**Product**
A surgical microscope on a rolling floor stand, for eye operations. Hospitals and eye clinics order it from our catalogue and share it between theatres. The surgeon's hands are busy, so fine adjustments are made by foot.

**Volume and supply**
- 200 a year.
- We have machining, sheet-metal, electronics and optical assembly shops, and regular suppliers of castings, forgings, extrusions, plastics, rubber, glass and coatings.

**Reach and transport**
- Line of sight at least 1,000 mm from the column, for eyes 650 to 1,150 mm above the floor.
- Folded, passes a doorway 900 mm wide and 2,000 mm high. At most 200 kg.
- Carries 3 kg of accessories on the head.
- Placed by hand. Does not drift on a floor falling 1 in 100.
- Does not tip on a 5° slope, or with 100 N resting on the head's grips.

**Viewing**
- Magnification from 5x or less to 20x or more, end to end within 4 s.
- Objective focal length 200 mm.
- Head tilts 50° one way and 10° the other; eyepieces tilt through 60°.
- Eye spacing 55 to 75 mm; correction −6 to +4 dioptres.
- Takes a C-mount video camera (1 inch x 32) while the surgeon watches.

**By foot**
- 35 x 35 mm sideways and 40 mm of focus, at 4 mm/s or more. No creep with the power off.

**Light**
- Lit field at least 40 mm across, with red reflex. Ultraviolet and heat kept from the eye.
- Light back within 5 s if the source fails.

**Environment and standards**
- IEC 60601-1; 230 V through an IEC C14 inlet, at most 180 W; IP20.
- The foot control stands on wet floors.
- Surfaces by which the surgeon pulls the head come off for sterilising.

---

**What hangs on the arm**

Optics, fine slides and their support come to about 13 kg. With 3 kg of accessories, 16 kg hangs at full reach. Arm, lamp housing and carrier add about 8 kg m about the column, so the total is 16 × 1.2 + 8 = 27 kg m, or 270 N m. This one figure sizes column, swivels and base.

**Reaching a patient from a base that fits a doorway**

One long arm would only sweep a circle. I use two swivels: a carrier of 370 mm, then an arm of 830 mm when level, each turning 320°. A single lifting boom would tip the microscope with every change of height. Two links, 590 mm from pin to pin and set 60 mm apart, form a parallelogram that keeps the head's swivel upright over ±36°.

The doorway limits the castors. Their axes stand 336 mm to each side of the middle, and a brake pedal reaches 100 mm further, so the stand is 872 mm wide at worst. With castors trailing inward the support lies 300 mm out. At 150 kg the centre of mass is 27 / 150 = 0.18 m out, so it stands. Most of the weight is put low, which helps on a slope: a cast-iron base and two steel plates of about 16 kg each.

The column is steel tube, 88.9 x 5 mm. Its section modulus of 26 cm³ gives 10 MPa, and its bending lowers the head by little more than 1 mm.

**Making 16 kg float**

Payload and arm need about 110 N m at the pins. A counterweight 250 mm behind them would weigh 45 kg, at head height, on a stand that already watches its balance. A 2,500 N gas spring weighs under half a kilogram. At a lever of 42 mm it gives 105 N m at its rated force, and its rise in compression has to supply the rest. A knob and screw move the lever from 20 to 43 mm to suit the accessories.

Taking off 3 kg unbalances the arm by 29 N. A floating clamp pinches one wall of the upper link between two linings: 2 × 0.35 × 700 N × 60 / 590 = 50 N at the head. An adjustable lower stop keeps the head off the patient.

**Swivels that stay where they are left**

A fall of 1 in 100 puts 2.7 N m on the column swivel. A flat bronze pad under 660 N of cup springs gives 0.2 × 660 × 0.02 = 2.6 N m, which is too little. A wedge in a V-groove of 13° flanks gives 0.2 × 660 × 0.0174 / sin 13° = 10 N m from the same springs, and is set to 5. Each swivel has two taper roller bearings on a hollow steel shaft. At 65 mm between their middles the column's pair share the 270 N m at about 4 kN each.

**Fine movements by foot**

X, Y and focus each have the same drive: a 16 mm gearmotor, an M6 x 1 screw and a bronze nut. At 0.1 N m and 25 % efficiency it pushes 2π × 0.1 × 0.25 / 0.001 = 157 N; 300 rpm gives 5 mm/s. Focus lifts about 11 kg, or 110 N. A ball screw would run more easily but would need a brake; this thread locks itself.

I size the guides for 200 N on a grip. With the head's weight that puts 26 N m on the focus carriage, which bears 58. On the XY rails the hand gives 200 × 0.39 = 78 N m; two rails, with carriages of 2.5 kN at 31 mm, bear 155.

**Tilting a head that is not balanced**

The head hangs 74 mm ahead of its tilt axis and pulls with 7 to 8 N m. A friction joint strong enough to hold it would be stiff to set. A 26:1 worm holds by itself and turns by a knob. The hanger bows behind the head, so that camera and eyepieces can swing.

**Zoom and viewing**

A turret of fixed telescopes would interrupt the view, so two lens groups move. Separate motors could lose step and blur the image. One brass drum carries both curves on its end faces, and springs hold the groups on them. The motor turns it at 90°/s, so its 300° take 3.3 s. It needs 0.09 N m of the 0.22 available.

With factors of 0.4 to 2.4, a 170 mm tube and 12.5x eyepieces, magnification is 4.3 to 25.5x. A splitter under the tube feeds the camera.

**Light without heat at the eye**

The 100 W halogen lamps sit behind the arm's swivel, far from the patient, and a fibre guide brings the light. An infrared mirror and a 408 nm filter stand ahead of the fibre. A spare lamp swings in by motor in half a second, or by a knob. Two splitters lay the red-reflex beams on the viewing axes.

**How 200 a year shapes the pieces**

Base and carrier are sand cast, with few machined faces. Large covers are vacuum-formed flame-rated ABS, 3 mm thick, with 3° of draft or more on most walls. Small hollow shapes are sintered in PA12. Trays and chassis are laser-cut and bent. Blocks, plates and optical housings are milled or turned aluminium; shafts are steel, and most sliding pieces bronze or brass. Bearings, rails, gearmotors, gas spring, worm wheel, power supplies, castors and glass are bought.

**Leads, assembly and service**

Leads run from the electronics box behind the column, up the hollow arm shaft and over the arm, with loops at the head swivel. Two clamps take their pull. The fibre's bends are laid out at 50 mm.

Assembly goes upward: base, column, carrier, electronics, shoulder, arm, lamp module, slides, then the aligned head. The gas spring is pinned unloaded at the upper stop and loaded by its screw. Lamps come out through a door with thumb screws.

**Check against the brief**

- Reach: met. At either lift end 1,087 mm, less 50 for the head's offset and 28 for the slides, leaves 1,009 mm from the column's axis; within the eye heights asked for it is about 1,065. Eye heights are about 550 to 1,245 mm.
- Doorway: met, at 872 mm wide and about 1,750 mm high with the arm down.
- Mass: 150 kg nominal. Adding up the pieces gives nearer 170, so the first one is to be weighed; both are under 200.
- Accessories of 3 kg: not shown yet. The lever's full 43 mm gives 2,500 × 0.043 = 107.5 N m of the 110, so the balance hangs on the gas spring's rise and its force tolerance. The supplier's force curve has to settle that, or a stronger spring goes in. To be tested.
- Drift: met at 5 N m against 2.7.
- Tipping: 5° and 100 N are to be tested. On the slope the centre of mass would have to lie (0.30 − 0.18) / tan 5° = 1.37 m up to tip it, and most of the weight is in the base. At their highest the grips are 1.54 m above the floor, where a sideways push of (150 × 0.30 − 27) × 9.81 / 1.54 = about 115 N lifts the far castors; straight down it takes more. With the castors' axes at 296 mm instead of 336 it would be 76 N. The doorway leaves only 14 mm a side for a wider base.
- Magnification and its time: met, 4.3 to 25.5x in 3.3 s. Objective: met, 200 mm.
- Tilts: met, 60° and 15° for the head and 75° for the eyepieces. The eyecups then pass the hanger closely, by 7 mm.
- Eye spacing and correction: met, 54 to 75.5 mm and −8 to +5 dioptres.
- Camera: met, C-mount.
- Foot movements: met, 40 x 40 mm and 50 mm at 5 mm/s. Creep: to be tested under vibration.
- Lit field: the stop's image is 4.8 × 200 / 20 = 48 mm across, though the view at lowest power is 53 mm. Its edge is also dim, and the cubes take only part of the fibre's cone. Whether enough light reaches the rim of the 40 mm asked for must be traced through the cubes before release; if not, they have to grow. Brightness, red reflex, filtering and lens errors are to be tested.
- Lamp failure: the change takes 0.5 s at a fifth of the motor's rated speed; detection, and the start out of the changer's detent, are to be tested.
- Power: met, 125 W of load leaves 55 W for losses. C14 inlet: met.
- IEC 60601-1, IP20 and the gasketed foot panel: to be tested.
- Sterilising: met by push-on silicone grip caps.

design.py (build123d, millimetres) builds the pieces and their assembly, and ends with product, the parts list, where each made piece names the folder of its shop programs. Its other words: bodies: what moves as one, the first standing still; joins: how the copies of a body hold; joints: a tree, each at 0 in the pose drawn; stops: copies that meet at the end of a range; loops: pins that close a linkage; couples: gears, screws, belts and cables; followers: pushed along until they touch; springs: their two ends; cables: drawn only; order: each copy with the way it comes from, and how far; show: about six seconds of the product at work; along: threaded on before the wire is fixed; yearly: how many are made in a year; spec: the ratings, loads, sizes and flows of such a product; drives: what moves each axis; tools: tool points with their payload. Part 1 of 7:

FILE: design.py
"""Ophthalmic surgical microscope on a floor stand: two swivels, a gas-sprung parallelogram, a head swivel, motorised XY, focus and zoom, and a worm tilt."""

import functools
import math

from build123d import *


# ---- Axes ----
CARRIER_REACH, CARRIER_TURN = 370, -81  # A1 to A2, and the carrier's direction
SWIVEL_RANGE, HEAD_SWIVEL_RANGE = 320, 330
ROOT_X, ROOT_Z, PIN_GAP = -125, 1633, 60  # the parallelogram's lower root pin from A2, and the upper pins above the lower
LINK, LIFT, LIFT_LIMIT = 590, 32, 36
TIP_REACH, TIP_PIN_Z = 115, 28  # A4 to the tip pins, and the lower pin above the tip block's underside
XY_TRAVEL, FOCUS_UP, FOCUS_DOWN, ZOOM_TURN = 40, 15, 35, 300
TILT_X, TILT_Z, TILT_RANGE = 40, -328, (-60, 15)  # the tilt axis from the hanger's top
HEAD_AT = (-34, 36, -410)  # the optical axis at the head's underside, from the hanger's top
TUBE_PIVOT, TUBE_DROOP, TUBE_RANGE = (0, 0, 213), 10, (-3, 72)

# ---- Threads and screws ----
PITCH = {2: 0.4, 2.5: 0.45, 3: 0.5, 4: 0.7, 5: 0.8, 6: 1, 8: 1.25, 10: 1.5, 12: 1.75}
CLEAR = {2: 2.4, 2.5: 2.9, 3: 3.4, 4: 4.5, 5: 5.5, 6: 6.6, 8: 9, 10: 11}
CAP_HEAD = {2: 3.8, 2.5: 4.5, 3: 5.5, 4: 7, 5: 8.5, 6: 10, 8: 13, 10: 16, 12: 18}
COUNTERBORE = {2: 4.2, 2.5: 5, 3: 6.2, 4: 8, 5: 9.5, 6: 11, 8: 14, 10: 17.5}
CLINCH = {3: (4.2, 6.3, 1.5), 4: (5.4, 7.9, 2)}  # self-clinching nuts: hole, body and its height
BUTTON_HEAD = {2.5: 4.7, 3: 5.7, 4: 7.6, 5: 9.5, 6: 10.5}
WALL, DRAFT, SKIRT = 3, 3, 12  # formed covers: their wall, their least draft, and how far the forming tool runs on past the rim


def ring(radius, count, first=0, centre=(0, 0)):
    """Evenly spaced points on a circle."""
    return [(centre[0] + radius * math.cos(a), centre[1] + radius * math.sin(a)) for a in (math.radians(first + 360 * k / count) for k in range(count))]


def grid(us, vs):
    return [(u, v) for u in us for v in vs]


def both(size):
    return (-size, size)


# ---- Base and column ----
CASTOR_HIGH, CASTOR_SPOTS = 128, grid(both(336), both(336))  # castors trailing inward, the support lies 300 out: at full reach and load it takes about 115 N sideways on the highest grips to tip it, and folded for transport it bears a push of 250 N at 1.5 m
BASE_PAD, BASE_DECK, BASE_TOP = 4, 38, 50  # heights above the castors
BASE_BOSS, BALLAST_PAD, CASTOR_PAD, BASE_CLAMPS = 164, 36, 54, grid(both(195), both(195))  # the last are holes that hold it on the mill
BASE_PLAN = [(c * x - s * y, s * x + c * y, r) for c, s in ((1, 0), (0, 1), (-1, 0), (0, -1)) for x, y, r in ((391, -338, 40), (160, 0, 250), (391, 338, 40))]  # four arms, with bays for the feet of staff and table between them
BALLAST_SIDE, BALLAST_THICK, BALLAST_BOLTS = 320, 20, grid(both(80), both(80))
BASE_COVER_D, BASE_COVER_HIGH, BASE_COVER_SCREWS = 270, 52, ring(126, 3, 90)
COLUMN_D, COLUMN_WALL, COLUMN_LONG = 88.9, 5, 1007
FLANGE_D, FLANGE_THICK, FLANGE_PILOT, COLUMN_BOLTS = 160, 16, 60, ring(65, 6)
COLUMN_Z = CASTOR_HIGH + BASE_TOP + FLANGE_THICK
SADDLE_Z, SADDLE_HIGH, SADDLE_HALF, SADDLE_BACK, SADDLE_SEAT, SADDLE_BOLTS = 735, 40, 72, 86, 58, grid(both(10), (8, 32))
GRIP_D, GRIP_WALL, GRIP_BEND, GRIP_Y, GRIP_LEG, GRIP_SUNK = 20, 2.5, 30, 70, 56, 30
GRIP_PATH = [(-GRIP_LEG, 0), (-GRIP_LEG, 80), (-205, 193), (205, 193), (GRIP_LEG, 80), (GRIP_LEG, 0)]
HOOK_Y, HOOK_WIDE, HOOK_SCREWS = 45, 22, (10, 28)
HOOK_SIDE = [(0, 0), (6, 0), (6, 48, 6), (52, 48, 8), (56, 84, 3), (48, 84, 3), (45, 57, 4), (0, 57, 3)]

# ---- Swivels A1 and A2: one set of pieces for both ----
HUB_D, HUB_HIGH, HUB_BORE, HUB_RECESS, HUB_GAP = 100, 84, 44, 60, 2  # the recess clears each bearing's cage
TAPER_BORE, TAPER_OD, TAPER_WIDE, TAPER_CUP = 40, 68, 19, 14.5  # bearing 32008
SHAFT_FLANGE, SHAFT_PILOT, SHAFT_BORE, SHAFT_WAIST, SHAFT_BOLTS = 16, 40, 22, 39.6, ring(32, 4, 45)
STOP_RADIUS, STOP_PIN, STOP_GROOVE, STOP_DEEP = 42, 8, 9, 11  # for 200 N at full reach
PIN_OVER, SEAT_UNDER = 0.01, 0.02  # a hardened pin is m6, and its seat is cut by an undersize dowel reamer
A1_Z = COLUMN_Z + COLUMN_LONG + FLANGE_THICK + SHAFT_FLANGE + HUB_GAP  # the carrier's underside on the column
CARRIER_RISE = 177
A2_Z = A1_Z + CARRIER_RISE + HUB_HIGH  # the carrier's top under the lamp housing
BRAKE_FROM_FLANGE, PAD_FACE, BACK_FACE = 52, 52, -56
BEAM_SIDE, BEAM_HALF, BEAM_WEB = [(10, 6), (60, 6, 40), (300, 183, 30), (360, 183), (360, 241), (287, 241, 60), (68, 78, 30), (10, 78)], 34, 10
BEAM_FROM, BEAM_SLOPE, BEAM_CELLS, BEAM_CELL, BEAM_RIB = (66, 43), 36.5, 4, (62, 38), 9  # pockets along the beam
BEAM_CLAMPS = [ring(BEAM_CELL[0] / 2 + k * (BEAM_CELL[0] + BEAM_RIB), 1, BEAM_SLOPE, BEAM_FROM)[0] for k in range(BEAM_CELLS)]  # holes in the web, by which it is bolted to the mill
CARRIER_POSTS = [(22, 20), (22, 64), (CARRIER_REACH - 22, CARRIER_RISE + 16), (CARRIER_REACH - 22, CARRIER_RISE + 46)]
CARRIER_PADS = [(-16, 32, 6, 74), (CARRIER_REACH - 32, CARRIER_REACH + 16, CARRIER_RISE + 6, CARRIER_RISE + 58)]  # for knobs and cover posts
CHASSIS_BOLTS = grid(both(25), (20, 64))

# ---- Friction sets and knobs ----
KNOB_D, KNOB_HIGH, KNOB_SET_Z, KNOB_FLUTES = 44, 30, 6, 8
KNOB_BORE, KNOB_SPIGOT, KNOB_PIN, KNOB_PIN_Z, BRAKE_SCREWS = 8, 20, 3, 13, {"Short": 45, "Long": 70}  # each knob is pinned to its screw
STEM_D, STEM_LONG, STEM_THREAD, STEM_IN, STEM_BORE = 22, 26, 16, 8, 12.7
PAD_D, PAD_LONG, SWIVEL_PAD_LONG, PIN_HOLE, STACK_AT, STACK_HIGH = 12, 12, 37, 12.2, 1, 3.6
# The swivels' pads are wedges in a V-groove. At a friction of 0.2 they hold 5 N m as set, 10 with the springs' full force, and 24 with 3 N m on the knob: the stretched arm on a 5 degree ramp.
VEE_HALF_ANGLE, VEE_ROOT, WEDGE_TIP = 13, 30, 6
# Each slides in a reamed guide that reaches to 2 mm from the shaft, and a gib screw takes up its play: under 0.01 mm is lost at the wedge, 0.7 mm at the microscope.
PAD_PLAY, GIB_Y, GIB_LONG = 0.03, -27, 12

# ---- Carrier covers, from the carrier's underside on A1 ----
CARRIER_HALF, NOSE_HALF, CARRIER_EDGE = 105, 63, 20
NECK_SIDE = [(-140, -125), (62, -125, 40), (112, -16, 220), (305, 125, 110), (480, 125), (480, 253), (290, 253, 260), (-140, 135)]
NECK_DRAFT = [28, 24, 24, 16, 3, 5, 6, 3]  # of each side from its corner on: the underside is a keel
NECK_PLAN = [(-100, -40), (436, -40), (430, NOSE_HALF, 57), (290, NOSE_HALF, 250), (70, CARRIER_HALF, 250), (-100, CARRIER_HALF)]
BOX_SIDE, BOX_DRAFT = [(-262, -300), (0, -300), (0, 173.4), (-262, 101.5, 50)], [3, 3, 6, 3]
BOX_FLOOR, KEYPAD_Z, KEYPAD_WIDE, KEYPAD_HIGH = -250, -25, 102, 118

# ---- Electronics in the carrier ----
SHEET, SHEET_R = 2, 2
CHASSIS_HALF, CHASSIS_TOP, CHASSIS_LIP = 98, 118, 24
PANEL_LIP, FLOOR_LIP = (-215, 100), (-225, -95)  # where the side lips begin and end
REAR_LIP, REAR_SCREW, REAR_SEAT = (1, 82), (24, -234), WALL - 0.5  # along each cover's rear wall from the seam: the floor's lip that lies on it, its screw, and the wall under the screw's spot face
BOX_SCREWS = [(-72, -190), (-72, 80), (-115, -234), (-205, -234)]
VENT_Y, VENT_Z, VENT_WIDE, VENT_HIGH = 74, -170, 40, 142
VENT_SLOTS, VENT_SCREWS = [group * 43 + k * 8 for group in (-1, 0, 1) for k in (-1.5, -0.5, 0.5, 1.5)], both(65)
LAMP_SUPPLY, LAMP_SUPPLY_Z, LAMP_SUPPLY_HOLES = (159, 97, 30), -148, grid(both(58.5), both(38.5))
LOGIC_SUPPLY, LOGIC_SUPPLY_AT, LOGIC_SUPPLY_HOLES = (78, 51, 28), (-128, -48), grid(both(27.5), [0])
INLET_AT, INLET_CUT, INLET_SCREWS = (-202, -62), (27.5, 47.5), both(20)  # IEC 60320 C14
FOOT_SOCKET_AT, CORD_CLAMP_AT, BOX_FAN_AT = (-205, 70), (-188, 8), (-128, 50)  # both cords leave 200 mm and more from the column, outside the transport grip
EARTH_AT, BOND_AT, BOND_LUGS, LUG_THICK, LUG_REACH, LUG_HIGH, TOOTHED = (-202, -18), (-174, -12), (30, 90, 150, -150), 0.8, 10, 12, 0.5  # the mains earth's stud, and that of the four bonding wires
FAN_SIDE, FAN_THICK, FAN_HOLES = 60, 25, grid(both(25), both(25))
FAN_SLOTS = [(-18, 30), (-9, 46), (0, 50), (9, 46), (18, 30)]  # place and length
CONTROLLER, CONTROLLER_Z, CONTROLLER_HOLES, BOARD = (160, 110), 10, [*grid(both(74), both(49)), *grid(both(40), [49]), (0, -49)], 1.6
SOCKETS = {"supply": (-58, -47), "dimmer": (-34, -47), "box fan": (-14, -47), "keypad": (16, -47), "foot": (48, -47), "lamp fan": (-58, 46), "turret": (-22, 46), "filter": (-2, 46), "zoom": (18, 46), "focus": (57, 46), "xy": (58, 30)}  # on the controller
HARNESS_HOLE, HARNESS_D = (60, 92), 24
BRACKET_X, BRACKET_HALF, BRACKET_FLANGE, BRACKET_SCREWS = -246, 56, 20, grid([-228], both(19))
STAY_D, KEYPAD_STAYS = 10, grid(both(30), [-54])  # between the lamp supply and the controller
KEYPAD, KEYPAD_HOLES, BEZEL_SCREWS, BEZEL_DEEP = (88, 56), grid(both(39), both(23)), grid(both(43), both(51)), 22
KEYPAD_DROP, KEYPAD_PLUG, KEYS, DISPLAY, DISPLAY_UP = -16, 23, grid((-24, 0, 24), both(11)), (72, 26), 32

# ---- Shoulder and lamp housing, from the shoulder block's underside on A2 ----
NECK_D, NECK_HIGH = 104, 46
SHOULDER_Z = A2_Z + HUB_GAP + SHAFT_FLANGE + NECK_HIGH
LOW_PIN, TOP_PIN = ROOT_Z - SHOULDER_Z, ROOT_Z + PIN_GAP - SHOULDER_Z
WIDE_HALF, NARROW_HALF, EYE_R, POST_TOP, PLINTH = 34.4, 24.4, 13, 148, 26
SHOULDER_SIDE = [(ROOT_X - EYE_R, 52, 30), (-120, 0, 6), (50, 0), (50, PLINTH), (-48, PLINTH, 20), (-82, 90, 40), (-84, POST_TOP, 6), (ROOT_X - EYE_R, POST_TOP, EYE_R)]
BALANCE_X, ANCHOR_HALF, ANCHOR_HIGH, ANCHOR_BACK, THRUST = -103, 11.4, 20, 11, 4
HEEL_LOW, HEEL_TOP, HEEL_FRONT = -36, 23, 19  # from the eye; the spring's line meets the screw between 27 below and 19 above it, so the heel lies flat and the screw only pulls
ANCHOR_X = ROOT_X - 7  # the eye stands ahead of the pins, which cancels the gas spring's rise in force
LEVER, LEVER_RANGE = 35, (20, 43)  # the gas spring's eye below the upper pin
HOUSING_HALF, HOUSING_EDGE, ARM_OPENING, OPENING_LOW, OPENING_BACK = 75, 14, 50, 28, -58
HOUSING_SIDE = [(-132, -9, 26), (40, -21, 400), (278, -60, 26), (260, 170, 26), (-124, 170, 46), (-149, 82, 110)]
HOUSING_PLAN = [(-200, -40), (340, -40), (340, HOUSING_HALF), (52, HOUSING_HALF, 300), (-200, 66)]
HOUSING_SCREWS, HOUSING_SEAT, HOUSING_VENTS = grid((78, 228), (48, 120)), HOUSING_HALF - 0.6, [175 + 12 * k for k in range(6)]
TRAY_X, TRAY_SIDES, TRAY_HIGH, TRAY_BOLTS, LAMP_FAN_X = (-36, 260), (64, 244), 126, grid([38], both(14)) + [(-26, 0)], 205
TRAY_THICK, TRAY_R = 3, 3  # the tray's flat neck carries the whole lamp housing, and a hand on its rear
TRAY_CORNER = 12  # cut off each side, where the covers round over
FAN_LEAD, DUCT, DUCT_LOW = (160, 20), (72, 76), (-35.5, -47)  # the duct's mouth follows the housing's floor
LAMP_CLIP_AT, LAMP_CLIP_POST, CLIP_LOOP = (196, 76), 10, 14  # on the tray's near side; from it the lamp leads loop to the changer
BULKHEAD_X, BULKHEAD, BULKHEAD_SCREWS = 100, (8, 124, 128), both(40)
HOOD_BACK, HOOD_HALF, HOOD_SCREWS, BREAKER_AT = 242, 66, grid([253], both(40)), (165, -30)
DOOR_AT, DOOR_WAY, DOOR, DOOR_R, DOOR_SCREWS = (157, 112), (84, 70), (120, 76), 12, grid((104, 210), [112])  # in the far side, level with the upper lamp
TURRET_Z, LAMP_OFF, LAMP_D, LAMP_RIM = 62, 30, 50, 2.5
KEEPER_THICK, KEEPER_PRONG, KEEPER_BACK, TURRET_SCREWS = 0.8, 3.4, (-34, -27), grid([-30.5], [LAMP_OFF + y for y in both(4)])
HUB_AT, HUB_LONG, TURRET_THICK, LAMP_SEAT, CHANGER_SHAFT, CHANGER_SHAFT_Z, CHANGER_NOTCH = 4.5, 27, 4, 1.9, 162, 13, 10
FILTER_PIVOT, FILTER_ARM, FILTER_SWING = (38, TURRET_Z + LAMP_OFF), 38, 35
TURRET_PIN_Z, TURRET_STOPS = 17.5, grid(both(12.5), [TURRET_Z - 3.5])  # changer and filter run from stop to stop
DETENT_AT, DETENT_HOLE = 20, 1.5  # at each stop a ball plunger in the changer drops into a hole of the bulkhead
PLUNGER_D, PLUNGER_LONG, PLUNGER_BALL, PLUNGER_OUT = 5, 27, 3, 0.7  # the last is the ball's height as it sits in a hole

# ---- Spring arm: x runs from a link's root pin to its tip pin ----
LOWER_HALF, LOWER_WALL, LOWER_FLOOR, LOWER_HIGH = 39, 4, -16, 100
LOWER_SIDE = [(-16, -16, 15), (606, -16, 15), (606, 40, 16), (430, 86, 500), (230, 80, 900), (20, 42, 30), (-16, 16, 15)]
UPPER_HALF, UPPER_WALL, UPPER_TOP, UPPER_LOW, UPPER_TAPER = 30, 5, 18, -36, 110  # its walls taper toward the pins, to clear both blocks
WEB_CUT, PIN_D, SPRING_AT = 45, 12, 290
STOP_AT, STOP_LONG, STOP_Y, NOTCH_TOP, LIFT_BRAKE = 295, 80, 27, -15, (430, 42)
STOP_PLACES, STOP_SLEEVE = [STOP_AT + 8 * k for k in range(8)], 10  # the lower stop is set in steps of about 75 mm at the head
NOTCH_HALF = STOP_LONG / 2 + PIN_GAP * math.sin(math.radians(LIFT_LIMIT))
# The lift brake is a floating clamp: two linings pinch the upper link's far wall, and the lower link takes only their drag. At a friction of 0.35 it holds 7 N at the head with 100 N
# on the linings, 50 N with the 700 N to which it is set for parking, and 130 N with 3 N m on the knob; taking off the payload unbalances the arm by 29 N.
CLAMP_BOLT, CLAMP_SLOT, CLAMP_SLEEVE, CLAMP_FLANGE, CLAMP_OUT, CLAMP_KEY, CLAMP_NUT, CLAMP_THREAD, LINING = 8, 9, 16, 30, 10, 12, 20, 13, 1
CLAMP_WINDOW = (380, 416)  # in the upper link's web, where the bolt goes in
GAS_LONG, GAS_BODY, GAS_END, GAS_EYE = 312, 145, 32, 16  # 2500 N: a lever of 35 balances 96 N m, and 42 the payload too
LINK_FACING, LINK_FACED = 0.5, 20  # round the pins both sides of each wall are milled to size and left bare
PIN_ACCESS, PIN_ACCESS_D = ring(PIN_GAP, 1, 90 - (LIFT + LIFT_LIMIT) / 2, (SPRING_AT, 0))[0], 22  # in the lower link's far wall
ARM_COVER_SIDE = [(-54, -60), (620, -60), (620, 36), (430, 53, 1500), (-50, 53, 48)]
ARM_COVER_HALF, ARM_COVER_TOP, ARM_COVER_END = 44.5, 53, 565
ARM_COVER_HEM = [(-70, 30), (0, -14, 15), (50, -14, 80), (200, 18, 700), (410, 24, 400), (535, -14, 40), (600, -14), (600, 100), (-70, 100)]
ARM_POSTS, ARM_POST, CABLE_EXIT, CABLE_EXIT_SIZE = [(90, 0), (340, 0)], 32, 505, (76, 44)
ARM_LEADS = {"focus": (-23, 5), "light": (-12, 9), "xy": (9, 6), "zoom": (17, 4), "video": (24, 5)}  # place across the upper link, and diameter
ARM_CLAMPS, CLAMP_HIGH, CLAMP_BITE = grid((140, 366), [0]), 15, 0.4

# ---- Tip and head swivel, from the tip block's underside on A4 ----
BARREL_R, BARREL_HIGH, TIP_WEB, TIP_TOP, TIP_SCREWS = 33.5, 72, 18, 101, grid([86], both(10))
TIP_WINDOW = [(42, 16, 8), (96, 16, 8), (96, 78, 8), (72, 78, 8), (42, 54, 8)]
HEAD_SHAFT, HEAD_FLANGE, HEAD_FLANGE_HIGH, HEAD_BOLTS, HEAD_STOP, BUSH_LIP = 25, 64, 13, ring(23, 4), 25, 1.5
TIP_BRAKE_Z, TIP_BRAKE_TURN = 48, 30
TIP_COVER_PLAN = [(-38, -38, 37), (15, -38, 120), (88, -52, 80), (138, -52), (138, 52), (88, 52, 80), (15, 38, 120), (-38, 38, 37)]
TIP_COVER_SIDE, TIP_COVER_WALL = [(-60, -20), (160, -20), (160, 109), (62, 109, 150), (-60, 92)], 2

# ---- Screw drives of X, Y and focus: x along the screw from the motor's face, z from the plate that carries the motor ----
DRIVE_GAP, DRIVE_AXIS, DRIVE_SHIFT = 20, 9, -21.5
MOTOR_D, MOTOR_LONG, MOTOR_SHAFT, MOTOR_OUT, MOTOR_BOSS, MOTOR_HOLES = 16, 50, 3, 12, 6, both(5.5)
BLOCK_LONG, BLOCK_HALF, BLOCK_HIGH, BLOCK_SCREWS, KEEPER_SCREWS = 8, 18.5, 18, both(14.5), both(8.8)
SCREW_FROM, SCREW_TO, SOCKET_SET = 16, 80, 10
NUT_HALF, NUT_HIGH, NUT_SCREWS, NUT_MID, XY_NUT_HOLES = 9.5, 15.5, both(6), 48, -7
SWITCH_SPOTS = grid((20, 68), [14.5])  # each trips before its end, and the encoder counts the rest of the way
RAIL_9, RAIL_15 = (9, 6.5, 10, 20, 28.9, 15, 10, 3.5, 3), (15, 10, 16, 32, 58.8, 25, 25, 4.5, 4)  # width, height, height with carriage, carriage's width and length, its holes across and along, counterbore, depth of its threads
XY_RAIL, XY_RAIL_AT, XY_RAIL_HOLES = 100, 36, range(-40, 41, 20)
FOCUS_RAIL, FOCUS_RAIL_HOLES, RAIL_SUNK = 110, (-47, -7, 33), 1.5  # its long carriage bears 58 N m in pitch and in yaw, where weight and 200 N on a grip give 26 and 17; the rail lies in a groove
RAIL_PLAY = 0.15  # the focus rail is laid against one flank of its groove and screwed down
XY_WHEELBASE = 31  # two carriages of 2.5 kN on each rail bear 155 N m, twice what 200 N on the handgrips give

# ---- XY coupling, from the top plate's upper face ----
XY_PLATE, XY_FLOOR_PLATE, XY_BOSS, XY_BOSS_D = 8, 6, 7, 36
XY_COVER, XY_COVER_R, XY_COVER_EDGE, XY_DEEP, XY_LEAD = (206, 176), 62, 18, 64, (-31, 39)
XY_POSTS, XY_COVER_SCREWS, XY_WINDOW, SHUTTER, SHUTTER_THICK = grid(both(76), both(26)), grid(both(52), both(40)), 80, 126, 1.5
SHUTTER_R = 25  # its corners lap the window's with both slides at their ends, and stay under the cover
HANGER_Z = -2 * (XY_PLATE + DRIVE_GAP) - XY_FLOOR_PLATE - XY_BOSS - SHUTTER_THICK

# ---- Hanger and tilt gear, from the hanger's top ----
HANGER_THICK, HANGER_EDGE, HANGER_BOLTS, HANGER_SEAT = 36, 6, both(9.5), 17
ELBOW, ELBOW_DOWEL = (160, -138), (146, -128)
UPPER_HANGER = [(-19, 0, 6.5), (-19, -26, 14), (36, -44, 40), (162, -178, 24), (200, -136, 28), (130, -72, 300), (38, 0, 30)]  # with head, tube and focus all raised, it clears the spacing knob by 12 mm and the eyecups by 7
LOWER_HANGER = [(0, -370, 26), (102, -370, 14), (148, -322, 110), (184, -215, 260), (190, -108, 27), (130, -108, 27), (138, -212, 220), (106, -288, 40), (0, -288, 26)]
WHEEL_TEETH, WHEEL_WIDE, WHEEL_D, WORM_PITCH_D, WORM_LONG, MODULE = 26, 14, 58, 24, 26, 2  # the loaded head's 7 N m give 30 MPa at the root and 220 on the flank; 100 N on the grips, 85 at the root
WORM_OFF, WORM_FOOT = (WHEEL_TEETH * MODULE + WORM_PITCH_D) / 2, 42  # the worm's axis and the hanger's underside from the tilt axis
WORM_HELIX = math.degrees(math.atan(MODULE / WORM_PITCH_D))
GEAR_ROOM, TILT_SHAFT, TILT_BEARING, HUB_SCREWS = 60, 15, (15, 32, 9), ring(34, 4, 45)  # bearings 6002 of 2.85 kN: weight and 200 N on the far grip put 1.9 kN on the inner one
WHEEL_HUB, TILT_SHOULDER, TILT_SHIM = (-12, 7.5), 27, 0.5  # the shim is picked in steps of 0.05 to leave no end play
TILT_STOP_AT, TILT_STOP_DEEP = (-66, 27), 10  # where two pins meet the focus housing's back, from the tilt axis
CLIP_SPOTS = [(100, -78), (144, -272)]

# ---- Head, from its underside on the optical axis ----
HEAD_R, HEAD_BAND_R, HEAD_BAND, HEAD_HIGH, HEAD_BORE, HEAD_SCREWS = 45, 48, 44, 115, 72, ring(40, 4, 45)
STEREO = grid([0], both(11))  # the two light paths
FOCUS_SIDE, FOCUS_MOTOR_Z, FOCUS_RAIL_Z, FOCUS_CARRIAGE_Z = 19, 97, 56, 46
FOCUS_HALF, FOCUS_SPAN, FOCUS_WALL, FOCUS_FLOOR, FOCUS_LID_SCREWS = 43, (-2, 157), 4, 10, grid(both(30), [153])
TILT_AT = (TILT_X - HEAD_AT[0], TILT_Z - HEAD_AT[2])
ZOOM_PLATE_Z, ZOOM_PLATE, ZOOM_POSTS, ZOOM_LENS = 39, 4, [(-14, 28), (-26, -17), (20, -23)], 15
ZOOM_FACTORS, ZOOM_FOCALS = (0.4, 2.4), (59, -18, 33, -47)  # front lens, variator, compensator and rear lens
CAM_AT, CAM_D, CAM_BORE, CAM_WEB, CAM_OVERRUN, CAM_SHAFT, FOLLOWER = (23, 0), 25, 19, (73, 81), 10, 6, 3
ZOOM_TEETH, ZOOM_MODULE, ZOOM_MESH, ZOOM_STOP, CAM_FLAT = 42, 0.5, 112, 7.5, 120  # the last three: the motor's direction from the cam, the stop pin's radius, and the direction of the cam shaft's flat
ZOOM_MOTOR = ring(ZOOM_TEETH * ZOOM_MODULE, 1, ZOOM_MESH, CAM_AT)[0]
CARRIER_PLAN = [(9, -20, 8.9), (9, 14.2, 8.9), (0.5, 22.7, 3.2), (0.5, 29.5, 4.4), (-9, 29.5, 4.4), (-9, -2, 3.2), (-20, -2, 4.9), (-20, -10, 4.9), (-2.4, -20, 8.9)]
LENS_CARRIER, GUIDE_ROD, STEADY_ROD, GUIDE_D, GUIDE_HIGH = 6, (-15, -7), (-4, 25), 11, 32
GUIDE_SLEEVE = (4.03, 6, 42)  # it bears from the follower's plane on: on the steepest flank friction takes 0.25 of the cam's push when greased, 0.55 at 0.2 and 0.92 at 0.3
CELL_THREAD, CELL_PITCH, CELL_HIGH, CELL_SEAT, CELL_FLOAT = 18, 0.75, 7, 4, 0.3
MOUNT_PLAN, MOUNT_THICK, MOUNT_EARS, MOUNT_TURN, MOUNT_BED = [(-18.2, 0, 3), (0, -12.8, 10.4), (18.2, 0, 3), (0, 12.8, 10.4)], 3, 13, 30, -0.5  # the last is their seat in the head cap
ZOOM_RODS = [(x, side * y) for side in (1, -1) for x, y in (GUIDE_ROD, STEADY_ROD)]
ZOOM_SPRING = {"wire": 0.5, "outer": 7.6, "active_coils": 14, "free_length": 47, "fitted_length": 26}  # 0.9 to 4.5 N
ZOOM_SOCKET_TURN, ZOOM_SOCKET_Z, ZOOM_LEAD_R = 80, 6.5, 32
GRIP_Z, GRIP_TURN, GRIP_THREAD, GRIP_SHOULDER, GRIP_SEAT = 76, 48, 16, 24, 2.2
DECK, FIELD_LIGHT, SMALL_CUBE, CUBE = (5, 10), (17, 0), 10, 16  # the illuminator stands on a deck over the objective
LIGHT_PORT = (FIELD_LIGHT[0], DECK[1] + SMALL_CUBE / 2)
LIGHT_BORE, LIGHT_FLANGE, LIGHT_FACE, LIGHT_SCREWS, CONDENSER, CONDENSER_Z = 18, 30, 5, both(12), 15, -12.5  # the stops lie in the condenser's focus, and give a field of 48 mm
MIXING_ROD, HOLDER_FLANGE, HOLDER_LONG, SLIDER_DRAG = (5, 20), 6, 40, 11.5
STOP_SLIDER, FIELD_STOP, SLIDER_TRAVEL = (9, 1.5), 4.8, 7
REFLEX_X, REFLEX_THICK, REFLEX_TRAVEL, REFLEX_DRAG = 10, 3, 11, -39  # the shutter of the red-reflex beams
CAP_HIGH, CAP_SPIGOT, DOVETAIL, DOVETAIL_DEEP = 13, 4, 52, 8
SPLITTER_D, SPLITTER_HIGH, PORT_Z, VIDEO_Y, VIDEO_TOP, CAMERA_MOUNT = 78, 43, 20, -96, 33, 38
PORT_D, PORT_SEAT, ELBOW_SEAT, PORT_SPIGOT, PORT_SCREWS, PORT_PIN = 38, 35, 26, 22, ring(14.5, 4, 45), (0, -15)  # the port lies on a spot face at each end
TUBE_HALF, TONGUE_HALF, TONGUE_R, TUBE_SCREWS, TUBE_STOP, TUBE_FLOOR, TUBE_FORK, CHEEK_TOP = 41, 31, 18, ring(19, 2), 12, 9.5, (-26, 24), 19
TUBE_LENS, TUBE_LENS_Z = 22, 8  # each takes the whole of the head's beam, which stands 2 mm inside its axis
FLAP_HINGE, FLAP_LONG, FLAP_THICK, FLAP_BOSS, FLAP_PEG, FLAP_TRACK, FLAP_EAR = (-15, -25.3), 41, 1.6, 6, 4.2, -14.5, 2.6  # the hinge and the pegs' track from the tube's axis
COWL_THICK, COWL_END, COWL_SCREWS, WIPER_Z, WIPER_THICK = 1.5, 8, grid([-12], both(27)), 8, 5
MIRROR, MIRROR_LINK, MIRROR_AHEAD, MIRROR_ROOM = (36, 39, 2), 10, 9.7, 23  # the mirror, the circle of its pins, its face from its pivot, and half its room
EYE_PIVOT, EYE_OFF, EYE_SWING, EYE_RANGE, BRIDGE_FACE, PRISM_DEEP, LID_THICK = 13, 31, 40, 13, -70, 22, 6
LID_SCREWS, SPACING_KNOB_X = [(11, -12), (11, 12), (48.5, 0)], BRIDGE_FACE - 14
BROW, YOKE_CRANK, YOKE_THICK, YOKE_HALF, YOKE_LEG, YOKE_LEG_HALF = (16, 27), 9, 8, 18, (15, 20), 6  # the bridge's brow, and the shoe under it that swings both prism housings
TUBE_WASHER, TUBE_FLATS, TUBE_STACK = 26, 6.4, 2.15
TUBE_FOCAL, EYE_FOCAL, DIOPTRES, DIOPTRE_PITCH = 170, 20, (-8, 5), 1.5
EYE_FIELD, EYE_FRONT, EYE_LENS, EYE_RELIEF = 18, 12.5, 24, 18  # field stop, from it to the glass, the glass's length, and from the glass to the exit pupil
PRISM_INDEX, PECHAN_PATH, PECHAN_LONG, RHOMBOID, RHOMBOID_BED = 1.62, 74, 19.3, 18, 3.5  # a Pechan prism of 16 mm
PRISM_BORE, PECHAN_SEAT, PECHAN_BARREL, PECHAN_FLAT = 24, -26, 22, 10.5
ROLL_SCREWS = grid([PECHAN_SEAT - PECHAN_BARREL / 2], [y + off for y in both(EYE_PIVOT) for off in both(3.5)])

# ---- Foot panel ----
PANEL, PANEL_R, PANEL_AT, PANEL_LEAD, PANEL_FEET = (400, 200, 48), 26, (-700, -150), (85, 20), grid(both(170), both(75))
PEDAL_SPOTS, JOYSTICK_AT, BUTTON_SPOTS, REST_X = [(-112, 0), (32, 0)], (135, 0), grid((-165, 165), both(68)), -40
PANEL_POSTS = grid([x for x, _ in (*PEDAL_SPOTS, JOYSTICK_AT)], both(38)) + grid((-132, 0, 132), both(82))  # they carry the foot's load to the sole, and draw the rim on its gasket
GASKET, GASKET_LAP, PANEL_RIM = 3, 3, 2


# ---- Features ----
CUT, KEEP = Mode.SUBTRACT, Mode.INTERSECT
UP, DOWN, PX, NX, PY, NY = (0, 0, 1), (0, 0, -1), (1, 0, 0), (-1, 0, 0), (0, 1, 0), (0, -1, 0)
ALONG = {"x": PX, "y": PY, "z": UP}


def plane(axis, at=0):
    """The plane across an axis. Its two coordinates are the other two axes, in the order x, y, z."""
    return {"x": Plane.YZ.offset(at), "y": Plane.XZ.offset(-at), "z": Plane.XY.offset(at)}[axis]


def point(axis, spot, at):
    return {"x": (at, *spot), "y": (spot[0], at, spot[1]), "z": (*spot, at)}[axis]


def rounded_path(corners, closed=True):
    """Lines and tangent arcs through corners (u, v) or (u, v, radius)."""
    spots, marks = [Vector(c[0], c[1]) for c in corners], []
    for k, (corner, here) in enumerate(zip(corners, spots)):
        if len(corner) < 3 or not corner[2]:
            marks.append((here, None, here))
            continue
        back, on = (spots[k - 1] - here).normalized(), (spots[(k + 1) % len(spots)] - here).normalized()
        half = math.radians(back.get_angle(on)) / 2
        run = corner[2] / math.tan(half)
        marks.append((here + back * run, here + (back + on).normalized() * (corner[2] / math.sin(half) - corner[2]), here + on * run))
    edges = []
    for k, (start, middle, end) in enumerate(marks):
        if middle is not None:
            edges.append(Edge.make_three_point_arc(start, middle, end))
        following = marks[(k + 1) % len(marks)][0]
        if (closed or k + 1 < len(marks)) and (following - end).length > 1e-6:
            edges.append(Edge.make_line(end, following))
    return Wire(edges)


def outline(corners):
    return Face(rounded_path(corners))


def box(u0, u1, v0, v1, radius=0):
    """The corners of a rectangle."""
    return [(u0, v0, radius), (u1, v0, radius), (u1, v1, radius), (u0, v1, radius)]


def centred(wide, high, radius=0, at=(0, 0)):
    return box(at[0] - wide / 2, at[0] + wide / 2, at[1] - high / 2, at[1] + high / 2, radius)


def inset(corners, by):
    """Anticlockwise corners with each side moved in by its own amount."""
    by = by if isinstance(by, list) else [by] * len(corners)
    moved = []
    for k, corner in enumerate(corners):
        before, here, after = (Vector(*c[:2]) for c in (corners[k - 1], corner, corners[(k + 1) % len(corners)]))
        a, b = (here - before).normalized(), (after - here).normalized()
        turn = a.cross(b).Z
        new = here + (b * by[k - 1] - a * by[k]) / turn
        moved.append((new.X, new.Y, corner[2] - math.copysign(1, turn) * (by[k - 1] + by[k]) / 2 if len(corner) > 2 and corner[2] else 0))
    return moved


def slab(corners, axis, start, end, mode=Mode.ADD):
    """An outline, extruded along an axis."""
    extrude(plane(axis, start) * outline(corners), end - start, dir=ALONG[axis], mode=mode)


def rounds(d, axis, spots, start, end, mode=Mode.ADD):
    with Locations(*[Plane(point(axis, s, (start + end) / 2), z_dir=ALONG[axis]) for s in spots]):
        Cylinder(d / 2, abs(end - start), mode=mode)


def holes(d, axis, spots, start, end):
    rounds(d, axis, spots, start, end, CUT)


def tapped(d, axis, spots, face, depth):
    """Blind threads, with the tap drill's hole running on below them. depth has the sign of its direction."""
    holes(d, axis, spots, face, face + depth)
    holes(d - PITCH[d], axis, spots, face, face + depth + math.copysign(2 * PITCH[d], depth))


def sunk(d, axis, spots, face, seat, far):
    """Clearance holes for cap screws, counterbored from face to seat."""
    holes(CLEAR[d], axis, spots, face, far)
    holes(COUNTERBORE[d], axis, spots, face, seat)


def seats(d, axis, spots, face, floor, lead=0.5):
    """Bores for bearings, bushes and pins, with a lead-in."""
    holes(d, axis, spots, face, floor)
    inward = Vector(ALONG[axis]) * math.copysign(1, floor - face)
    with Locations(*[Plane(Vector(point(axis, s, face)) + inward * lead / 2, z_dir=inward) for s in spots]):
        Cone(d / 2 + lead, d / 2, lead, mode=CUT)


def radial_hole(d, z, turn, start, end, centre=(0, 0)):
    """A hole that points away from an upright axis."""
    with Locations(Pos(*centre, z) * Rot(0, 0, turn) * Pos((start + end) / 2, 0, 0) * Rot(0, 90, 0)):
        Cylinder(d / 2, end - start, mode=CUT)


def turned(profile, mode=Mode.ADD):
    """A profile of (diameter, z) or (diameter, z, radius), revolved about z."""
    revolve(Plane.XZ * outline([(p[0] / 2, *p[1:]) for p in profile]), Axis.Z, mode=mode)


def relief(d, pitch, shoulder, way):
    """The corners of the groove in which a thread ends, from the thread on to its shoulder; way leads from the shoulder to the thread."""
    wide = math.ceil(3 * pitch) / 2
    return [(d, shoulder + way * wide), (d - 1.4 * pitch, shoulder + way * wide), (d - 1.4 * pitch, shoulder)]


def turned_piece(profile):
    with BuildPart() as piece:
        turned(profile)
    return piece.part


def arc_groove(axis, centre, radius, wide, first, sweep, start, end):
    """A groove with round ends, in which a stop pin runs."""
    def at(r, angle, ahead=0):
        c, s = math.cos(math.radians(angle)), math.sin(math.radians(angle))
        return (centre[0] + r * c - ahead * s, centre[1] + r * s + ahead * c)

    inner, outer, middle, last = radius - wide / 2, radius + wide / 2, first + sweep / 2, first + sweep
    arcs = [(at(outer, first), at(outer, middle), at(outer, last)), (at(outer, last), at(radius, last, wide / 2), at(inner, last)), (at(inner, last), at(inner, middle), at(inner, first)), (at(inner, first), at(radius, first, -wide / 2), at(outer, first))]
    extrude(plane(axis, start) * Face(Wire([Edge.make_three_point_arc(*arc) for arc in arcs])), end - start, dir=ALONG[axis], mode=CUT)


def groove_ends(radius, wide, pin):
    """By how many degrees a groove's end stands short of the pin that touches it."""
    return math.degrees((wide - pin) / 2 / radius)


def creases(part, wanted):
    """The sharp edges of a part whose middles pass a test."""
    faces = {}
    for face in part.faces():
        for edge in face.edges():
            faces.setdefault(edge, []).append(face)
    return [e for e, f in faces.items() if len(f) == 2 and wanted(e @ 0.5) and f[0].normal_at(e @ 0.5).get_angle(f[1].normal_at(e @ 0.5)) > 12]


def half_form(side, draft, plan, edge, wall, wanted):
    """The solid shape of a half cover that is drawn along +y: its side view with each wall's draft, cut to its plan, with round edges. With a wall, the room inside it."""
    deep = max(c[1] for c in plan) + 2
    leaning = lambda y: [(*moved[:2], corner[2] if len(corner) > 2 else 0) for moved, corner in zip(inset(side, [y * math.tan(math.radians(d)) for d in draft]), side)]
    sections = [plane("y", y) * outline(inset(leaning(y), [wall / math.cos(math.radians(d)) for d in draft])) for y in (-SKIRT, deep)]
    with BuildPart() as form:
        loft(sections, ruled=True)
        slab(inset(plan, wall), "z", -400, 400, KEEP)
        fillet(creases(form.part, lambda p: p.Y > 1 - SKIRT and wanted(p)), edge - wall)
    return form.part


def tub_form(wide, deep, high, corner, edge, wall):
    """The solid shape of a tub that is drawn along +z, with its rim on z = 0."""
    lean = math.tan(math.radians(DRAFT))
    with BuildPart() as form:
        extrude(plane("z", -SKIRT) * outline(inset(centred(wide, deep, corner), wall - SKIRT * lean)), high + SKIRT - wall, taper=DRAFT)
        fillet(form.edges().group_by(Axis.Z)[-1], edge - wall)
    return form.part


def lip(axis, start, end, corner, base_way, lip_way, long, thick=SHEET, inner=SHEET_R):
    """A bent edge of a sheet: its outer corner, the ways (along u or v) of the sheet and the lip from there, and the lip's length."""
    def at(along_base, along_lip, radius=0):
        return (corner[0] + base_way[0] * along_base + lip_way[0] * along_lip, corner[1] + base_way[1] * along_base + lip_way[1] * along_lip, radius)

    reach = thick + inner
    slab([at(0, 0, reach), at(reach, 0), at(reach, thick), at(thick, thick, inner), at(thick, long), at(0, long)], axis, start, end)


def gear_outline(module, teeth, backlash, shift=0, rim=math.inf):
    """Involute teeth of 20 degrees, the first on +x; shift moves their profile outward, up to the rim's radius."""
    pitch_r = module * teeth / 2
    base_r, tip_r, root_r = pitch_r * math.cos(math.radians(20)), min(pitch_r + module + shift, rim), pitch_r - 1.25 * module + shift
    involute = lambda r: math.tan(a := math.acos(min(base_r / r, 1))) - a
    half = lambda r: (math.pi * module / 2 + 2 * shift * math.tan(math.radians(20)) - backlash) / (2 * pitch_r) + involute(pitch_r) - involute(r)
    polar = lambda r, a: (r * math.cos(a), r * math.sin(a))
    radii, edges = (root_r, pitch_r + shift / 2, tip_r), []
    for k in range(teeth):
        mid, step = 2 * math.pi * k / teeth, 2 * math.pi / teeth
        rise, fall = [polar(r, mid - half(r)) for r in radii], [polar(r, mid + half(r)) for r in radii[::-1]]
        edges += [Edge.make_three_point_arc(*rise), Edge.make_line(rise[-1], fall[0]), Edge.make_three_point_arc(*fall), Edge.make_line(fall[-1], polar(root_r, mid + step - half(root_r)))]
    return Face(Wire(edges))


# ---- Base and column ----
def base_casting(stock=0):
    """The base as cast, with stock on the faces that are milled."""
    with BuildPart() as base:
        extrude(plane("z", BASE_PAD) * outline(BASE_PLAN), BASE_DECK - BASE_PAD, taper=3)
        fillet(base.edges().group_by(Axis.Z)[-1], 12)
        turned([(0, BASE_DECK), (BASE_BOSS + 12, BASE_DECK), (BASE_BOSS - stock, BASE_TOP + stock), (0, BASE_TOP + stock)])
        for d, spots in ((BALLAST_PAD, BALLAST_BOLTS), (CASTOR_PAD, CASTOR_SPOTS)):
            with Locations(*[(x, y, (BASE_PAD - stock) / 2) for x, y in spots]):
                Cone((d - stock) / 2, (d + BASE_PAD) / 2, BASE_PAD + stock)
        fillet([e for e in base.edges().filter_by(GeomType.CIRCLE) if e.is_closed and round(e.center().Z) in (BASE_PAD, BASE_DECK)], 3)
    return base.part


def make_base():
    with BuildPart() as base:
        add(base_casting())
        holes(12, "z", CASTOR_SPOTS, 0, BASE_DECK)
        holes(CLEAR[6], "z", BASE_CLAMPS, 0, BASE_DECK)
        tapped(12, "z", BALLAST_BOLTS, 0, 24)
        tapped(10, "z", COLUMN_BOLTS, BASE_TOP, -23)
        tapped(4, "z", BASE_COVER_SCREWS, BASE_DECK, -10)
        holes(FLANGE_PILOT, "z", [(0, 0)], BASE_TOP, BASE_TOP - 4)
    return base.part


def make_ballast_plate():
    with BuildPart() as plate:
        slab(centred(BALLAST_SIDE, BALLAST_SIDE, 50), "z", 0, BALLAST_THICK)
        holes(14.5, "z", BALLAST_BOLTS, 0, BALLAST_THICK)
    return plate.part


def base_cover_form(wall=0):
    section = [(-1, -SKIRT), (BASE_COVER_D / 2 + 12, -SKIRT), (BASE_COVER_D / 2 + 10, WALL), (112, WALL, 6), (92, BASE_COVER_HIGH - 8, 24), (56, BASE_COVER_HIGH, 40), (-1, BASE_COVER_HIGH)]
    section = inset(section, [0, 0, wall, wall, wall, wall, -1])
    return turned_piece([(2 * max(u, 0) if u > 3 else 0, v, r) for u, v, r in section])


def make_base_cover():
    with BuildPart() as cover:
        add(base_cover_form())
        add(base_cover_form(WALL), mode=CUT)
        rounds(BASE_COVER_D, "z", [(0, 0)], 0, BASE_COVER_HIGH, KEEP)
        holes(COLUMN_D + 1.1, "z", [(0, 0)], 0, BASE_COVER_HIGH)
        holes(CLEAR[4], "z", BASE_COVER_SCREWS, 0, WALL)
    return cover.part


SPIGOT = COLUMN_D - 2 * COLUMN_WALL - 0.5
COLUMN_FLANGE = [(40, -3), (FLANGE_PILOT - 1.2, -3), (FLANGE_PILOT - 0.2, -2.5), (FLANGE_PILOT - 0.2, 0), (FLANGE_D, 0), (FLANGE_D, FLANGE_THICK - 1), (FLANGE_D - 2, FLANGE_THICK), (SPIGOT, FLANGE_THICK), (SPIGOT, FLANGE_THICK + 5), (SPIGOT - 2, FLANGE_THICK + 6), (40, FLANGE_THICK + 6)]
COLUMN_CAP = [(SHAFT_BORE, -8), (SPIGOT - 2, -8), (SPIGOT, -7), (SPIGOT, 0), (COLUMN_D, 0), (COLUMN_D, FLANGE_THICK), (SHAFT_PILOT + 1, FLANGE_THICK), (SHAFT_PILOT, FLANGE_THICK - 0.5), (SHAFT_PILOT, FLANGE_THICK - 4), (SHAFT_BORE, FLANGE_THICK - 4)]


def make_column_flange():
    with BuildPart() as flange:
        turned(COLUMN_FLANGE)
        holes(CLEAR[10], "z", COLUMN_BOLTS, 0, FLANGE_THICK)
    return flange.part


def make_column():
    with BuildPart() as column:
        rounds(COLUMN_D, "z", [(0, 0)], 0, COLUMN_LONG)
        holes(COLUMN_D - 2 * COLUMN_WALL, "z", [(0, 0)], 0, COLUMN_LONG)
        holes(5, "y", [(x, SADDLE_Z - COLUMN_Z + z) for x, z in SADDLE_BOLTS], 0, COLUMN_D)
    return column.part


def make_column_cap():
    with BuildPart() as cap:
        turned(COLUMN_CAP)
        holes(8, "z", SHAFT_BOLTS, -8, FLANGE_THICK)
    return cap.part


def make_grip_saddle():
    with BuildPart() as saddle:
        slab(box(-SADDLE_HALF, SADDLE_HALF, 26, SADDLE_BACK, 6), "z", 0, SADDLE_HIGH)
        holes(COLUMN_D, "z", [(0, 0)], 0, SADDLE_HIGH)
        seats(GRIP_D + 0.4, "z", grid(both(GRIP_LEG), [GRIP_Y]), SADDLE_HIGH, SADDLE_HIGH - GRIP_SUNK)
        sunk(5, "y", SADDLE_BOLTS, SADDLE_BACK, SADDLE_SEAT, 0)
        holes(6, "y", grid(both(GRIP_LEG), [SADDLE_HIGH - GRIP_SUNK / 2]), SADDLE_BACK, GRIP_Y)
        for side in (-1, 1):
            tapped(5, "x", grid([HOOK_Y], HOOK_SCREWS), side * SADDLE_HALF, -side * 12)
    return saddle.part


def make_transport_grip():
    path = Plane.XZ * rounded_path([GRIP_PATH[0], *[(*c, GRIP_BEND) for c in GRIP_PATH[1:-1]], GRIP_PATH[-1]], closed=False)
    with BuildPart() as grip:
        with BuildSketch(Plane((-GRIP_LEG, 0, 0))):
            Circle(GRIP_D / 2)
            Circle(GRIP_D / 2 - GRIP_WALL, mode=CUT)
        sweep(path=path)
    return grip.part


def make_cable_hook():
    with BuildPart() as hook:
        slab(HOOK_SIDE, "y", -HOOK_WIDE / 2, HOOK_WIDE / 2)
        holes(CLEAR[5], "x", grid([0], HOOK_SCREWS), 0, 6)
    return hook.part


# ---- Swivels ----
def wedge_half(from_tip):
    return WEDGE_TIP / 2 + from_tip * math.tan(math.radians(VEE_HALF_ANGLE))


JOURNAL_END, WEDGE_TIP_R = HUB_GAP + HUB_HIGH - 1, PAD_FACE + STACK_AT - SWIVEL_PAD_LONG
VEE = [(d, HUB_GAP + BRAKE_FROM_FLANGE + side * wedge_half(d / 2 - WEDGE_TIP_R)) for d, side in ((SHAFT_WAIST, -1), (VEE_ROOT, -1), (VEE_ROOT, 1), (SHAFT_WAIST, 1))]

SWIVEL_SHAFT = [(SHAFT_BORE + 2, -SHAFT_FLANGE - 3), (SHAFT_PILOT - 1.1, -SHAFT_FLANGE - 3), (SHAFT_PILOT - 0.1, -SHAFT_FLANGE - 2.5), (SHAFT_PILOT - 0.1, -SHAFT_FLANGE), (HUB_D, -SHAFT_FLANGE), (HUB_D, -1), (HUB_D - 2, 0), (48, 0), (48, HUB_GAP), (TAPER_BORE, HUB_GAP),
                (TAPER_BORE, 24), (SHAFT_WAIST, 26), *VEE, (SHAFT_WAIST, 65), (TAPER_BORE, 66), (TAPER_BORE, JOURNAL_END - 3), (37.6, JOURNAL_END - 3), (37.6, JOURNAL_END), (TAPER_BORE, JOURNAL_END), (TAPER_BORE, JOURNAL_END + 12), (TAPER_BORE - 2, JOURNAL_END + 13),
                (SHAFT_BORE + 2, JOURNAL_END + 13), (SHAFT_BORE, JOURNAL_END + 12), (SHAFT_BORE, -SHAFT_FLANGE - 2)]


def make_swivel_shaft():
    """Hollow, for the harness; thread M40 x 1.5 for the locknut KM8."""
    with BuildPart() as shaft:
        turned(SWIVEL_SHAFT)
        sunk(8, "z", SHAFT_BOLTS, 0, -8.5, -SHAFT_FLANGE)
        holes(STOP_PIN - SEAT_UNDER, "z", [(STOP_RADIUS, 0)], 0, -SHAFT_FLANGE)
    return shaft.part


HUBS = [(0, 0), (CARRIER_REACH, CARRIER_RISE)]  # x and underside of each
BRAKE_SPOTS = [(0, BRAKE_FROM_FLANGE), (CARRIER_REACH, CARRIER_RISE + HUB_HIGH - BRAKE_FROM_FLANGE)]
SWIVEL_GROOVE = SWIVEL_RANGE - 2 * groove_ends(STOP_RADIUS, STOP_GROOVE, STOP_PIN)


def carrier_casting(stock=0):
    """Two hubs and a ribbed beam, parted on y = 0, with stock on the faces that are milled."""
    with BuildPart() as casting:
        for side in (-1, 1):
            way = (0, side, 0)
            extrude(plane("y") * outline(BEAM_SIDE), BEAM_HALF, dir=way, taper=2)
            for k in range(BEAM_CELLS):
                cell = Pos(*BEAM_FROM) * Rot(0, 0, BEAM_SLOPE) * Pos(BEAM_CELL[0] / 2 + k * (BEAM_CELL[0] + BEAM_RIB), 0) * outline(centred(*BEAM_CELL, 8))
                with BuildPart(mode=CUT) as pocket:
                    extrude(plane("y", side * BEAM_HALF) * cell, BEAM_HALF - BEAM_WEB / 2, dir=(0, -side, 0), taper=3)
                    fillet(pocket.edges().filter_by_position(Axis.Y, -BEAM_WEB, BEAM_WEB), 4)
            extrude(plane("y") * outline(box(BACK_FACE - 3, -20, 8, HUB_HIGH - 8)), 36, dir=way, taper=2)
            for pad in CARRIER_PADS:
                extrude(plane("y") * outline(box(*pad, 8)), PAD_FACE + stock, dir=way, taper=2)
        for x, z in HUBS:
            with BuildPart():
                rounds(HUB_D, "z", [(x, 0)], z - 2 * stock, z + HUB_HIGH + 2 * stock)
                if stock:
                    slab([(y, z + HUB_HIGH / 2 + end * (HUB_HIGH / 2 + stock * more)) for y, end, more in ((-60, -1, 0.7), (0, -1, 1.6), (60, -1, 0.7), (60, 1, 0.7), (0, 1, 1.6), (-60, 1, 0.7))], "x", x - 60, x + 60, KEEP)
    return casting.part


def make_carrier_body():
    with BuildPart() as body:
        add(carrier_casting())
        slab(box(-100, BACK_FACE, -60, 60), "z", 0, HUB_HIGH, CUT)
        for x, z in HUBS:
            holes(HUB_BORE, "z", [(x, 0)], z, z + HUB_HIGH)
            for face, inward in ((z, 1), (z + HUB_HIGH, -1)):
                holes(HUB_RECESS, "z", [(x, 0)], face, face + inward * (TAPER_WIDE + 2))
            seats(TAPER_OD, "z", [(x, 0)], z, z + TAPER_WIDE, 1)
            seats(TAPER_OD, "z", [(x, 0)], z + HUB_HIGH, z + HUB_HIGH - TAPER_WIDE, 1)
        arc_groove("z", (0, 0), STOP_RADIUS, STOP_GROOVE, -SWIVEL_GROOVE / 2, SWIVEL_GROOVE, 0, STOP_DEEP)
        arc_groove("z", (CARRIER_REACH, 0), STOP_RADIUS, STOP_GROOVE, -SWIVEL_GROOVE / 2, SWIVEL_GROOVE, CARRIER_RISE + HUB_HIGH - STOP_DEEP, CARRIER_RISE + HUB_HIGH)
        holes(CLEAR[6], "y", BEAM_CLAMPS, -BEAM_WEB, BEAM_WEB)
        holes(PAD_D, "y", BRAKE_SPOTS, -PAD_FACE, 0)
        for (x, z), side in zip(BRAKE_SPOTS, (-1, 1)):
            holes(6, "x", [(GIB_Y, z)], x, x + side * HUB_D)
            floor = x + side * (PAD_D / 2 + GIB_LONG + 2)
            holes(8, "x", [(GIB_Y, z)], floor, x + side * HUB_D)
            with Locations(Plane((floor - side * 0.3, GIB_Y, z), z_dir=(side, 0, 0))):
                Cone(3, 4, 0.6, mode=CUT)  # the drill's point
        holes(STEM_THREAD - 1, "y", BRAKE_SPOTS, -PAD_FACE, 14 - PAD_FACE)
        holes(STEM_THREAD, "y", BRAKE_SPOTS, -PAD_FACE, 11 - PAD_FACE)
        for side in (-1, 1):
            tapped(4, "y", CARRIER_POSTS, side * PAD_FACE, -side * 9)
        tapped(6, "x", CHASSIS_BOLTS, BACK_FACE, 12)
    return body.part


# ---- Friction sets ----
FRICTION_STEM = [(STEM_BORE, -STEM_IN), (STEM_THREAD - 1, -STEM_IN), (STEM_THREAD, 0.5 - STEM_IN), *relief(STEM_THREAD, 1, 0, -1), (STEM_D, 0), (STEM_D, STEM_LONG - 1), (STEM_D - 2, STEM_LONG), (10, STEM_LONG), (10, 10), (STEM_BORE, 10)]
FRICTION_PAD, SWIVEL_PAD = ([(0, 0), (d - 1, 0), (d, 0.5), (d, long - 0.5), (d - 1, long), (0, long)] for d, long in ((PAD_D, PAD_LONG), (PAD_D - PAD_PLAY, SWIVEL_PAD_LONG)))
KNOB = [(KNOB_BORE, 0), (26, 0), (26, 3), (KNOB_D, 11, 4), (KNOB_D, KNOB_HIGH, 7), (0, KNOB_HIGH), (0, KNOB_SPIGOT + 1), (KNOB_BORE, KNOB_SPIGOT + 1)]


def knob_spigot(end):
    """The corners of a screw's lower end, on which a knob is pinned, from the axis to its shoulder."""
    return [(0, end), (KNOB_BORE - 1, end), (KNOB_BORE - 0.05, end + 0.5), (KNOB_BORE - 0.05, end + KNOB_SPIGOT)]


def knob_screw(profile):
    with BuildPart() as screw:
        turned(profile)
        holes(KNOB_PIN, "x", [(0, profile[0][1] + KNOB_SPIGOT - KNOB_PIN_Z)], -KNOB_BORE, KNOB_BORE)
    return screw.part


SHORT_BRAKE_SCREW, LONG_BRAKE_SCREW = ([*knob_spigot(-long), (10, KNOB_SPIGOT - long), (10, -0.8), (8.4, 0), (0, 0)] for long in BRAKE_SCREWS.values())


def make_short_brake_screw():
    return knob_screw(SHORT_BRAKE_SCREW)


def make_long_brake_screw():
    return knob_screw(LONG_BRAKE_SCREW)


def make_friction_stem():
    """M16 x 1 outside, M10 inside, with flats for a 19 mm spanner."""
    with BuildPart() as stem:
        turned(FRICTION_STEM)
        for side in (-1, 1):
            slab(box(side * 9.5, side * STEM_D, -STEM_D, STEM_D), "z", STEM_LONG - 8, STEM_LONG, CUT)
    return stem.part


def make_friction_pad():
    return turned_piece(FRICTION_PAD)


def make_swivel_pad():
    with BuildPart() as pad:
        turned(SWIVEL_PAD)
        for side in (-1, 1):
            slab([(side * wedge_half(-1), -1), (side * PAD_D, -1), (side * wedge_half(20), 20)], "x", -PAD_D, PAD_D, CUT)
    return pad.part


def make_knob():
    with BuildPart() as knob:
        turned(KNOB)
        holes(12, "z", ring(KNOB_D / 2 + 4, KNOB_FLUTES, 180 / KNOB_FLUTES), 0, KNOB_HIGH)
        holes(KNOB_PIN, "x", [(0, KNOB_PIN_Z)], -KNOB_D, KNOB_D)
    return knob.part


# ---- Carrier covers ----
@functools.cache
def neck_form(wall=0):
    return half_form(NECK_SIDE, NECK_DRAFT, NECK_PLAN, CARRIER_EDGE, wall, lambda p: p.X > -90)


@functools.cache
def box_form(wall=0):
    return half_form(BOX_SIDE, BOX_DRAFT, box(-300, 20, -40, CARRIER_HALF), CARRIER_EDGE, wall, lambda p: p.Y > CARRIER_HALF - 5 and p.X < -20 and p.Z > -280)


def carrier_cover(knobs):
    with BuildPart() as cover:
        add(neck_form())
        add(neck_form(WALL), mode=CUT)
        slab(box(BACK_FACE + 0.5, 500, 0.2, 200), "z", -400, 400, KEEP)
        holes(COLUMN_D + 5, "z", [(0, 0)], -200, 0)
        holes(HUB_D + 2, "z", [(CARRIER_REACH, 0)], CARRIER_RISE + HUB_HIGH / 2, 400)
        holes(CLEAR[4], "y", CARRIER_POSTS, PAD_FACE, 200)
        if knobs:
            holes(STEM_D + 2, "y", BRAKE_SPOTS, PAD_FACE, 200)
    return cover.part


def mirrored(part):
    with BuildPart() as other:
        add(part)
        mirror(about=Plane.XZ, mode=Mode.REPLACE)
    return other.part


def make_carrier_cover_right():
    return carrier_cover(knobs=False)


def make_carrier_cover_left():
    return mirrored(carrier_cover(knobs=True))


def rear_wall(side):
    """On the inside of a box cover's rear wall, at the seam: y runs along the wall, and x into the box."""
    return Pos(BOX_SIDE[0][0] + WALL / math.cos(math.radians(DRAFT)), 0, 0) * Rot(0, 0, -side * DRAFT)


def rear_hole(side, d):
    with Locations(rear_wall(side) * Pos(0, side * REAR_SCREW[0], REAR_SCREW[1]) * Rot(0, 90, 0)):
        Cylinder(d / 2, 4 * WALL, mode=CUT)


def make_box_cover_right():
    with BuildPart() as cover:
        add(box_form())
        add(box_form(WALL), mode=CUT)
        slab(box(-400, BACK_FACE, 0.2, 200), "z", BOX_FLOOR, 400, KEEP)
        slab(centred(KEYPAD_WIDE + 2, KEYPAD_HIGH + 2, 6, (0, KEYPAD_Z)), "x", -300, -200, CUT)
        holes(CLEAR[4], "y", BOX_SCREWS, 0, 200)
        rear_hole(1, CLEAR[4])
        with Locations(rear_wall(1) * Pos(-REAR_SEAT - 1, *REAR_SCREW) * Rot(0, 90, 0)):
            Cylinder(5, 2, mode=CUT)
    return cover.part


def make_box_cover_left():
    return mirrored(make_box_cover_right())


# ---- Electronics ----
FLOOR_Z = BOX_FLOOR + 2
LAMP_SUPPLY_SPOTS = [(y, LAMP_SUPPLY_Z + z) for z, y in LAMP_SUPPLY_HOLES]
LOGIC_SUPPLY_SPOTS = [(LOGIC_SUPPLY_AT[0], LOGIC_SUPPLY_AT[1] + y) for y, _ in LOGIC_SUPPLY_HOLES]
CONTROLLER_SPOTS = [(y, CONTROLLER_Z + z) for y, z in CONTROLLER_HOLES]
VENT_SPOTS = grid(both(VENT_Y), [VENT_Z + z for z in VENT_SCREWS])
INLET_SPOTS = [(INLET_AT[0] + x, INLET_AT[1]) for x in INLET_SCREWS]
REAR_BEND = [tuple((rear_wall(1) * Pos(SHEET + SHEET_R, y)).position)[:2] for y in REAR_LIP]
BRACKET_FLAT, BRACKET_SPAN, STAY_LONG = BRACKET_HALF - SHEET - SHEET_R, (FLOOR_Z + 34, KEYPAD_Z + KEYPAD_HIGH / 2), BACK_FACE - BRACKET_X - 2 * SHEET


def fan_opening(at, start, end):
    for x, long in FAN_SLOTS:
        slab(centred(6, long, 2.9, (at[0] + x, at[1])), "z", start, end, CUT)
    holes(CLINCH[4][0], "z", [(at[0] + x, at[1] + y) for x, y in FAN_HOLES], start, end)
